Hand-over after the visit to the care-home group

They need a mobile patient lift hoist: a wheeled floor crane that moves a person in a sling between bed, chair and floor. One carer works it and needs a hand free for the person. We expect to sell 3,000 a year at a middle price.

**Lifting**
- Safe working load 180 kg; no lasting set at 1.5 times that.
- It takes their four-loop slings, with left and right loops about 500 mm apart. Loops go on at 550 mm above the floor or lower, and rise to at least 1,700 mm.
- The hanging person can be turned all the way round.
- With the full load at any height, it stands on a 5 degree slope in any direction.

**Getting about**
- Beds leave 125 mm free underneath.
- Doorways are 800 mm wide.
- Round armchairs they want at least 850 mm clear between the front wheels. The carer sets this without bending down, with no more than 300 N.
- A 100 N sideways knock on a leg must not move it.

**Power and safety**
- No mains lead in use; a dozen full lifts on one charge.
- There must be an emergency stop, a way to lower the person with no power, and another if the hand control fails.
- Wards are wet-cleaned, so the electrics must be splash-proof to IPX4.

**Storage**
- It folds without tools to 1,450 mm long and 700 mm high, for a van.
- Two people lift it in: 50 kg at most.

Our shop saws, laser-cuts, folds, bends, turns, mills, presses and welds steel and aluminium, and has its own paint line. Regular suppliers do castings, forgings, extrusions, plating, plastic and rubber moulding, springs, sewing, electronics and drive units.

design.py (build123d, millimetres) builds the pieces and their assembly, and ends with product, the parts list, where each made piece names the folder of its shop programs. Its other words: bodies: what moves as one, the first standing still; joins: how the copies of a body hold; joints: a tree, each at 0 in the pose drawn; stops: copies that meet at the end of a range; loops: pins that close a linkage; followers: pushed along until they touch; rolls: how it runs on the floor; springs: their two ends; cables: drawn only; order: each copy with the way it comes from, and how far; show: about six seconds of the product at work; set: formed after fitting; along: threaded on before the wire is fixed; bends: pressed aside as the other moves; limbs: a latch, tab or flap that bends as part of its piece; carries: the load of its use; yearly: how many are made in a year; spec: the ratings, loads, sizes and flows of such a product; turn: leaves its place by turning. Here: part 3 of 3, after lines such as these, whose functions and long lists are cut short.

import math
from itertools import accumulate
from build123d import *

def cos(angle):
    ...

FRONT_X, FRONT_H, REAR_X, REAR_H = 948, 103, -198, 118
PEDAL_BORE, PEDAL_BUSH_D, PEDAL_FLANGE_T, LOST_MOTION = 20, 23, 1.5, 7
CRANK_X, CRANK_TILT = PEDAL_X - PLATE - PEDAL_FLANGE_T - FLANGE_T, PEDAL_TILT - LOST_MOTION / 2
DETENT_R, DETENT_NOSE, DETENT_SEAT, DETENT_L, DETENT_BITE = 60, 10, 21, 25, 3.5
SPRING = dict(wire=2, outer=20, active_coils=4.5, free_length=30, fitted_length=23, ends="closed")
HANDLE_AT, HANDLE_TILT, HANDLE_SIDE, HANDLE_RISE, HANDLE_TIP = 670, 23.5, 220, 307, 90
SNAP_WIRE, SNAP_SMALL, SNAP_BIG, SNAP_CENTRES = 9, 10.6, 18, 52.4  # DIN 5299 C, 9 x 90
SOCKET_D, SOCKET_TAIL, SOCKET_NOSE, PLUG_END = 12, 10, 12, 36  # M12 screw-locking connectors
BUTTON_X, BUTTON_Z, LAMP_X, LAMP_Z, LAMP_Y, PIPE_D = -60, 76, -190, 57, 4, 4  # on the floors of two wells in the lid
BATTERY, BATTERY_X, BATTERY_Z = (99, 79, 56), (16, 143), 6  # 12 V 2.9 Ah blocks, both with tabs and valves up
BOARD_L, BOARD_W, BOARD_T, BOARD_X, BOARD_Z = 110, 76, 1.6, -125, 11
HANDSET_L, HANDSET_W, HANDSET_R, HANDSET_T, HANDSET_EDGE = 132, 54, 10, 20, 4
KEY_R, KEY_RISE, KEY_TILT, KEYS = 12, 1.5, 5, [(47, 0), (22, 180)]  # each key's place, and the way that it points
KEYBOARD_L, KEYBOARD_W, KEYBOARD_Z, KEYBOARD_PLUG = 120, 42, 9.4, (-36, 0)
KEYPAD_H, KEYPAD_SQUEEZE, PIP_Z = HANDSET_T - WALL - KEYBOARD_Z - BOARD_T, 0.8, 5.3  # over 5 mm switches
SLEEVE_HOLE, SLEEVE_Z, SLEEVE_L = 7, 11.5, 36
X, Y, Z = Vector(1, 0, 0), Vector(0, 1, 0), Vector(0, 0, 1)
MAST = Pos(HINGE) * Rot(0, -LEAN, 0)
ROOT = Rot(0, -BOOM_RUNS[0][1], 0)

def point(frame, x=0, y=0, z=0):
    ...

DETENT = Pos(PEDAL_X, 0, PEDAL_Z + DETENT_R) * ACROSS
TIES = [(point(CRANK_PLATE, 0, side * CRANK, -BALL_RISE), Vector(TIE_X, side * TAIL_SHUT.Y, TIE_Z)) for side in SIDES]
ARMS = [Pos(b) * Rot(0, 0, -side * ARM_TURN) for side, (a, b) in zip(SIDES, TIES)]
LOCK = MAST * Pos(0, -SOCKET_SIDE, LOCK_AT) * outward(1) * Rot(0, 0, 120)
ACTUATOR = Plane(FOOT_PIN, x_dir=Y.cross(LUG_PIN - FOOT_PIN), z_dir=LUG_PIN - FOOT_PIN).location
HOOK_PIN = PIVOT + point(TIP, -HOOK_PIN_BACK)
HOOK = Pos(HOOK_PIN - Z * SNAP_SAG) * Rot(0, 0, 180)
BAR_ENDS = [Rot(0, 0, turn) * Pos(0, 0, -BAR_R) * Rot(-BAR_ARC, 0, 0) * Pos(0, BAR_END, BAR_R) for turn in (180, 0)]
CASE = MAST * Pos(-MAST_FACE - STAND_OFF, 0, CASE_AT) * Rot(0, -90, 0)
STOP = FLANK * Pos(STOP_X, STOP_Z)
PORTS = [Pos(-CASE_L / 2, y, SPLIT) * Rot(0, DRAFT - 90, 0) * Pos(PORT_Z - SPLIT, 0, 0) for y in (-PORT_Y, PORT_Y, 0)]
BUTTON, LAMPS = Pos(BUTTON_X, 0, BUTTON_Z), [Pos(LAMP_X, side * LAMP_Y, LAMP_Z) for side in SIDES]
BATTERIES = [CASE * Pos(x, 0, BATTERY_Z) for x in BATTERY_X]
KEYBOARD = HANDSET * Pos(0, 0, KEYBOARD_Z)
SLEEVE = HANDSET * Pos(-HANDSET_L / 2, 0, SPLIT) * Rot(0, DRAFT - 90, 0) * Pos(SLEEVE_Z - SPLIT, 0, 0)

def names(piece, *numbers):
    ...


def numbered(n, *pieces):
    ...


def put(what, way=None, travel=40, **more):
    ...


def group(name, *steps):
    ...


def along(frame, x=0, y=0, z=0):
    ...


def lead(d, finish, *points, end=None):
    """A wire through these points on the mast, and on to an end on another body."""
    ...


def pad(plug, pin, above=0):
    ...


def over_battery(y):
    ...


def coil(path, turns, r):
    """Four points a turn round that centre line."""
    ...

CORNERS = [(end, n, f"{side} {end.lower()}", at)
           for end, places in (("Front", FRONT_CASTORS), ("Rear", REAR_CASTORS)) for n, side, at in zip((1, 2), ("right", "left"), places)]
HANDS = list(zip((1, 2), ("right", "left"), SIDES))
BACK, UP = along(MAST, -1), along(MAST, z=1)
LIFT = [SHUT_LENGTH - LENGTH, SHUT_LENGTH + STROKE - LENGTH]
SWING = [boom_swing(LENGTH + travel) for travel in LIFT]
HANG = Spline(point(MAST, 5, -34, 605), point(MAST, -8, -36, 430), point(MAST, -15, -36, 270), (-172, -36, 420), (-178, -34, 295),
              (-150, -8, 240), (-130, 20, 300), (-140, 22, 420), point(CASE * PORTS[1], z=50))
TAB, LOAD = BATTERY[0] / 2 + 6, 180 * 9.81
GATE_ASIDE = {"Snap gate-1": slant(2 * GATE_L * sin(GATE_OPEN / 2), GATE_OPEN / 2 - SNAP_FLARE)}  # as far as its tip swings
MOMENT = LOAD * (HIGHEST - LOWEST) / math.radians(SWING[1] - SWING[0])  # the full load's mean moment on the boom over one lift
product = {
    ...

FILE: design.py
    "limbs": [{"name": name, "of": "Keypad-1", "box": [[x - 10.2, -9.2, PIP_Z - 1], [x + 10.2, 9.2, HANDSET_T]], "range": [0, KEY_TILT],
               "at": point(KEYBOARD, x - 10.2 * cos(turn), 0, BOARD_T + KEYPAD_H), "axis": along(KEYBOARD, y=cos(turn))}
              for name, (x, turn) in zip(("up key", "down key"), KEYS)],
    "followers": [{"joint": "detent", "between": ["Detent pin-1", "Pedal-1", "Crank-1"], "toward": -1}],
    "bends": [["R clip-1", "Locking pin-1"]],
    "springs": [{"copy": "Detent spring-1", "from": ["base", point(DETENT, z=DETENT_L + SPRING["fitted_length"])],
                 "to": ["detent", point(DETENT, z=DETENT_L)]}],
    "rolls": {"along": X, "wheels": [[f"{corner} wheels", *names(f"{end} tyre", 2 * n - 1, 2 * n)] for end, n, corner, at in CORNERS]},

    "cables": [
        lead(4.5, "black rubber", point(KEYBOARD, *KEYBOARD_PLUG), point(SLEEVE, z=-8), point(SLEEVE, z=SLEEVE_L), point(MAST, 19, -28, HANDLE_AT),
             *coil(HANG, 140, 6), *[point(CASE * PORTS[1], z=PLUG_END + z) for z in (6, 0)]),  # four cores
        lead(5, "#b9b49a rubber", *[point(CASE * PORTS[0], z=PLUG_END + z) for z in (0, 10)],
             point(MAST, -38, 10, 190), point(MAST, 0, 32, 180),
             point(MAST, 60, 34, 230), point(ACTUATOR, 0, 42, 0),
             end=["actuator", point(ACTUATOR, -6, 42, 23), along(ACTUATOR, z=1)]),  # two cores, to the motor
        *[lead(2, finish, point(CASE * PORTS[0], 0, -2 * side, -SOCKET_TAIL), pad("J2", n, 20), pad("J2", n))
          for (n, hand, side), finish in zip(HANDS, ("blue rubber", "brown rubber"))],
        *[lead(1.2, f"{colour} rubber", point(CASE * PORTS[1], 0, 5 - 2 * n, -SOCKET_TAIL), pad("J3", n, 20), pad("J3", n))
          for n, colour in enumerate(("brown", "white", "blue", "black"), 1)],
        lead(2.5, "red rubber", point(BATTERIES[0], TAB, 28, 45), *[point(block, TAB, 20, BATTERY[2] + 3) for block in BATTERIES],
             point(BATTERIES[1], TAB, 0, 40), point(BATTERIES[1], TAB, -28, 45)),
        lead(2.5, "red rubber", point(BATTERIES[0], TAB, -28, 45), *over_battery(-20), pad("J1", 1)),
        lead(2.5, "black rubber", point(BATTERIES[1], TAB, 28, 45), point(BATTERIES[1], TAB + 6, 10, 52),
             point(BATTERIES[1], TAB, -16, BATTERY[2] + 3), *over_battery(-16), pad("J1", 2)),
        *[lead(2.5, "red rubber", *[point(CASE * STOP, side * 3, 0, z) for z in (-36, -46)], pad("J6", n)) for n, hand, side in HANDS],
        *[wire for (n, hand, side), finish in zip(HANDS, ("red rubber", "black rubber")) for wire in (
            lead(1.5, finish, point(CASE * PORTS[2], 0, -2 * side, -13), pad("J7", n, 15), pad("J7", n)),
            lead(1.5, finish, pad("J8", n), pad("J8", n, 25), point(CASE, LAMP_X, 11 - side, 40), pad("J4", n, 20), pad("J4", n)))],
        *[lead(1.5, "blue rubber", point(CASE * BUTTON, side * 2, 0, -16), pad("J5", n, 25), pad("J5", n)) for n, hand, side in HANDS],
    ],
    "order": [
        put("Cross member-1"), put("Bulkhead-1", -Y, 70), put("Bulkhead-2", Y, 70), put("Mast socket-1", -X, 70),
        put("Catch boss-1", Y), group("axle", put("Axle plate-1"), put("Pedal axle-1", -X), put("Detent barrel-1", -X)), put("@axle", -X, 70),
        *[step for n, hand, side in HANDS for step in (
            group(f"{hand} leg", put(f"Leg-{n}"), put(f"Leg boss-{n}", Z, 90), put(f"Front bracket-{n}", X),
                  put(f"Rear bracket-{n}", -X), put(f"Leg arm-{n}", Y * -side),
                  *[put(f"{piece}-{2 * n - k}", way) for piece in ("Leg doubler", "Bush") for k, way in ((1, Z), (0, -Z))]),
            put(f"@{hand} leg", Y * side, 100), put(f"Leg pin-{n}", Z, 110), put(f"Circlip-{n}", -X))],
        put(names("Lock washer", 1, 2, 3, 4), -Z),
        *[put([*numbered(n, f"{end} stem", f"{end} castor", f"{end} wheels"),
               *names(f"{end} tyre", 2 * n - 1, 2 * n)] + [f"Brake tab-{n}"] * (end == "Rear"), -Z) for end, n, corner, at in CORNERS],
        put("Detent spring-1", -X, 60), put("Detent pin-1", -X),
        *[group(f"{hand} tie", put(f"Tie rod-{n}"), put(f"Inner jam nut-{n}", a - b), put(f"Outer jam nut-{n}", b - a),
                put(numbered(n, "Inner joint", "Inner stud"), a - b), put(numbered(n, "Outer joint", "Outer stud"), b - a))
          for (n, hand, side), (a, b) in zip(HANDS, TIES)],
        group("pedal", put("Pedal-1"), put("Pedal hub-1", X), put("Pedal bush-1", -X), put("Pedal bush-2", X)), put("@pedal", -X, 70),
        group("crank", put("Crank-1"), put("Crank hub-1", -X), put(names("Tapped boss", 1, 2), X), put("Bush-5", X), put("Bush-6", -X),
              put("@right tie", -X), put("@left tie", -X), put(names("Stud nut", 3, 4), X)),
        put("@crank", -X, 60),  # the outer studs swivel in their sockets, and are screwed into the leg arms by their hexagons
        put("Circlip-3", -Z, 8), *[put(f"Stud nut-{n}", along(arm, 1), 15) for n, arm in enumerate(ARMS, 1)],
        group("mast", put("Mast-1"), put("Mast head-1", Z), put(names("Mast bracket", 1, 2), -BACK), put("Handle-1", -Y), put("Handle-2", Y),
              put("Handle plug-1", Y), put("Handle plug-2", -Y), put("Actuator clip-1", -BACK), put("Mounting screw-1", -BACK, 60),
              put("Bar strap-1", Y), put("Mounting washer-1", Y), put("Mounting screw-2", Y)),
        put("@mast", UP, 200), put("Hinge washer-1", -Y), put("Hinge washer-2", Y),
        put("Hinge screw-1", -Y, 80), put("Locknut-1", Y), put("Nut cap-1", Y),
        put("Locking pin-1", -Y, 70), put("R clip-1", along(LOCK, y=1)), put(["Catch-1", "Catch knob-1"], Y),
        group("lid", put("Case lid-1"), put(["Stop switch-1", "Stop button-1"], along(CASE * STOP, z=1)), put("Stop nut-1", along(CASE * STOP, z=-1)),
              put(numbered(1, "Motor socket", "Handset socket", "Charging socket"), along(CASE * PORTS[0], z=1)),
              put([*names("Socket nut", 1, 2), "Panel nut-1"], along(CASE * PORTS[0], z=-1), 15),
              put("Lowering button-1", BACK), put("Panel nut-2", -BACK, 90), put("Vent membrane-1", -BACK, 90),
              put(names("Light pipe", 1, 2), BACK, 60)),
        group("control unit", put("Case back-1"), put("Vent membrane-2", BACK), put("Case gasket-1", BACK),
              put(["Control board-1", "Charger board-1"], BACK, 90), put(names("Board screw", *range(1, 7)), BACK),
              put(names("Battery pad", 1, 2), BACK, 90), put(names("Battery", 1, 2), BACK, 90),
              put("Battery clamp-1", BACK), put("Clamp screw-1", BACK), put("@lid", BACK, 100),
              put(names("Screw washer", *range(1, 7)), -BACK, 100), put(names("Case screw", *range(1, 7)), -BACK, 100)),
        group("front", put("Handset front-1"), put("Cable sleeve-1", along(SLEEVE, z=1)), put("Keypad-1", Y), put("Handset board-1", Y)),
        group("handset", put("Handset back-1"), put("Magnet-1", Y), put("Handset gasket-1", -Y), put("@front", -Y),
              put(names("Screw washer", 7, 8, 9, 10), Y), put(names("Handset screw", 1, 2, 3, 4), Y)),
        group("boom", put("Boom-1"), put("Boom boss-1", -Y), put(names("Boom lug", 1, 2), along(ROOT, z=-1)), put("Hook pin-1", -Y),
              put("Bush-7", -Y), put("Bush-8", Y), put("Boom sleeve-1", -Y)),
        group("hooked boom", put(["Snap hook-1", "Snap gate-1"]),  # the pin goes in past the open gate, and slides up the shut hook
              put("@boom", turn={"at": HOOK_PIN + (1000, 0, -29), "axis": -Y, "angle": 3.3},
                  path=[(-7, 0, 7), (-12, 0, 14), (-70, 0, 14)], aside=GATE_ASIDE)),
        put("@hooked boom", Z, 70), put("Boom bolt-1", -Y, 70), put("Locknut-2", Y), put("Nut cap-2", -Y), put("Nut cap-3", Y),
        put(["Actuator-1", "Actuator rod-1", "Release lever-1"], -BACK, 100), put("Foot washer-1", -Y), put("Foot screw-1", -Y, 70),
        put("Foot nut-1", Y), put(["Bail pin-1", "Bail-1"], -Y, 60),
        put("@control unit", BACK), put(names("Mounting washer", 2, 3), BACK), put(names("Mounting screw", 3, 4), BACK),
        put("@handset", -Y), put(numbered(1, "Motor plug", "Handset plug"), along(CASE * PORTS[0], z=1)),
        group("bar", put("Spreader tube-1"), put("Bar stub-1", Z),
              *[put(f"Sling hook-{n}", path=[along(end, 0, 0, -5), along(end, 0, 40, -5)]) for n, end in enumerate(BAR_ENDS, 1)],
              put("Bar pad-1", in_place="poured"), put("Bar plug-1", along(BAR_ENDS[0], y=1)), put("Bar plug-2", along(BAR_ENDS[1], y=1)),
              put("Swivel eye-1", Z), put("Thrust washer-1", Z), put("Swivel barrel-1", Z, 90), put("Cross pin-1", -Y)),
        put("@bar", turn={"at": point(HOOK, z=-SNAP_CENTRES), "axis": Y, "angle": 88}, path=[(0, 0, 10), (-60, 0, 10)], aside=GATE_ASIDE),
    ],
    "show": [
        {"move": {"pedal": LOST_MOTION}, "seconds": 0.2},
        {"move": {"spread": 2 * CRANK_TILT}, "seconds": 0.8},
        {"move": {"down key": KEY_TILT}, "seconds": 0.1},
        {"move": {"lift": LIFT[0], "hook": SWING[0]}, "seconds": 1.3},
        {"move": {"down key": 0, "up key": KEY_TILT}, "seconds": 0.1},
        {"move": {"lift": LIFT[1], "hook": SWING[1]}, "seconds": 2},
        {"move": {"up key": 0, "pedal": 0}, "seconds": 0.2},
        {"move": {"spread": 0, "bar": 180}, "seconds": 1},
        {"move": {"roll": 300}, "seconds": 1},
    ],
    "carries": [{"on": names("Sling hook", 1, 2), "newtons": LOAD}],
    "spec": {"volts": 24, "watts": 200, "ip": 44, "size": [1250, 645, None], "grams": 44500,
             "work": [{"drive": "lift", "by": "motor", "out": "boom", "travel": 95, "newtons": MOMENT, "rated": 12000},
                      {"drive": "spread", "by": "foot", "out": "left leg", "travel": 14, "newtons": 40 * FRONT_X}]},
}
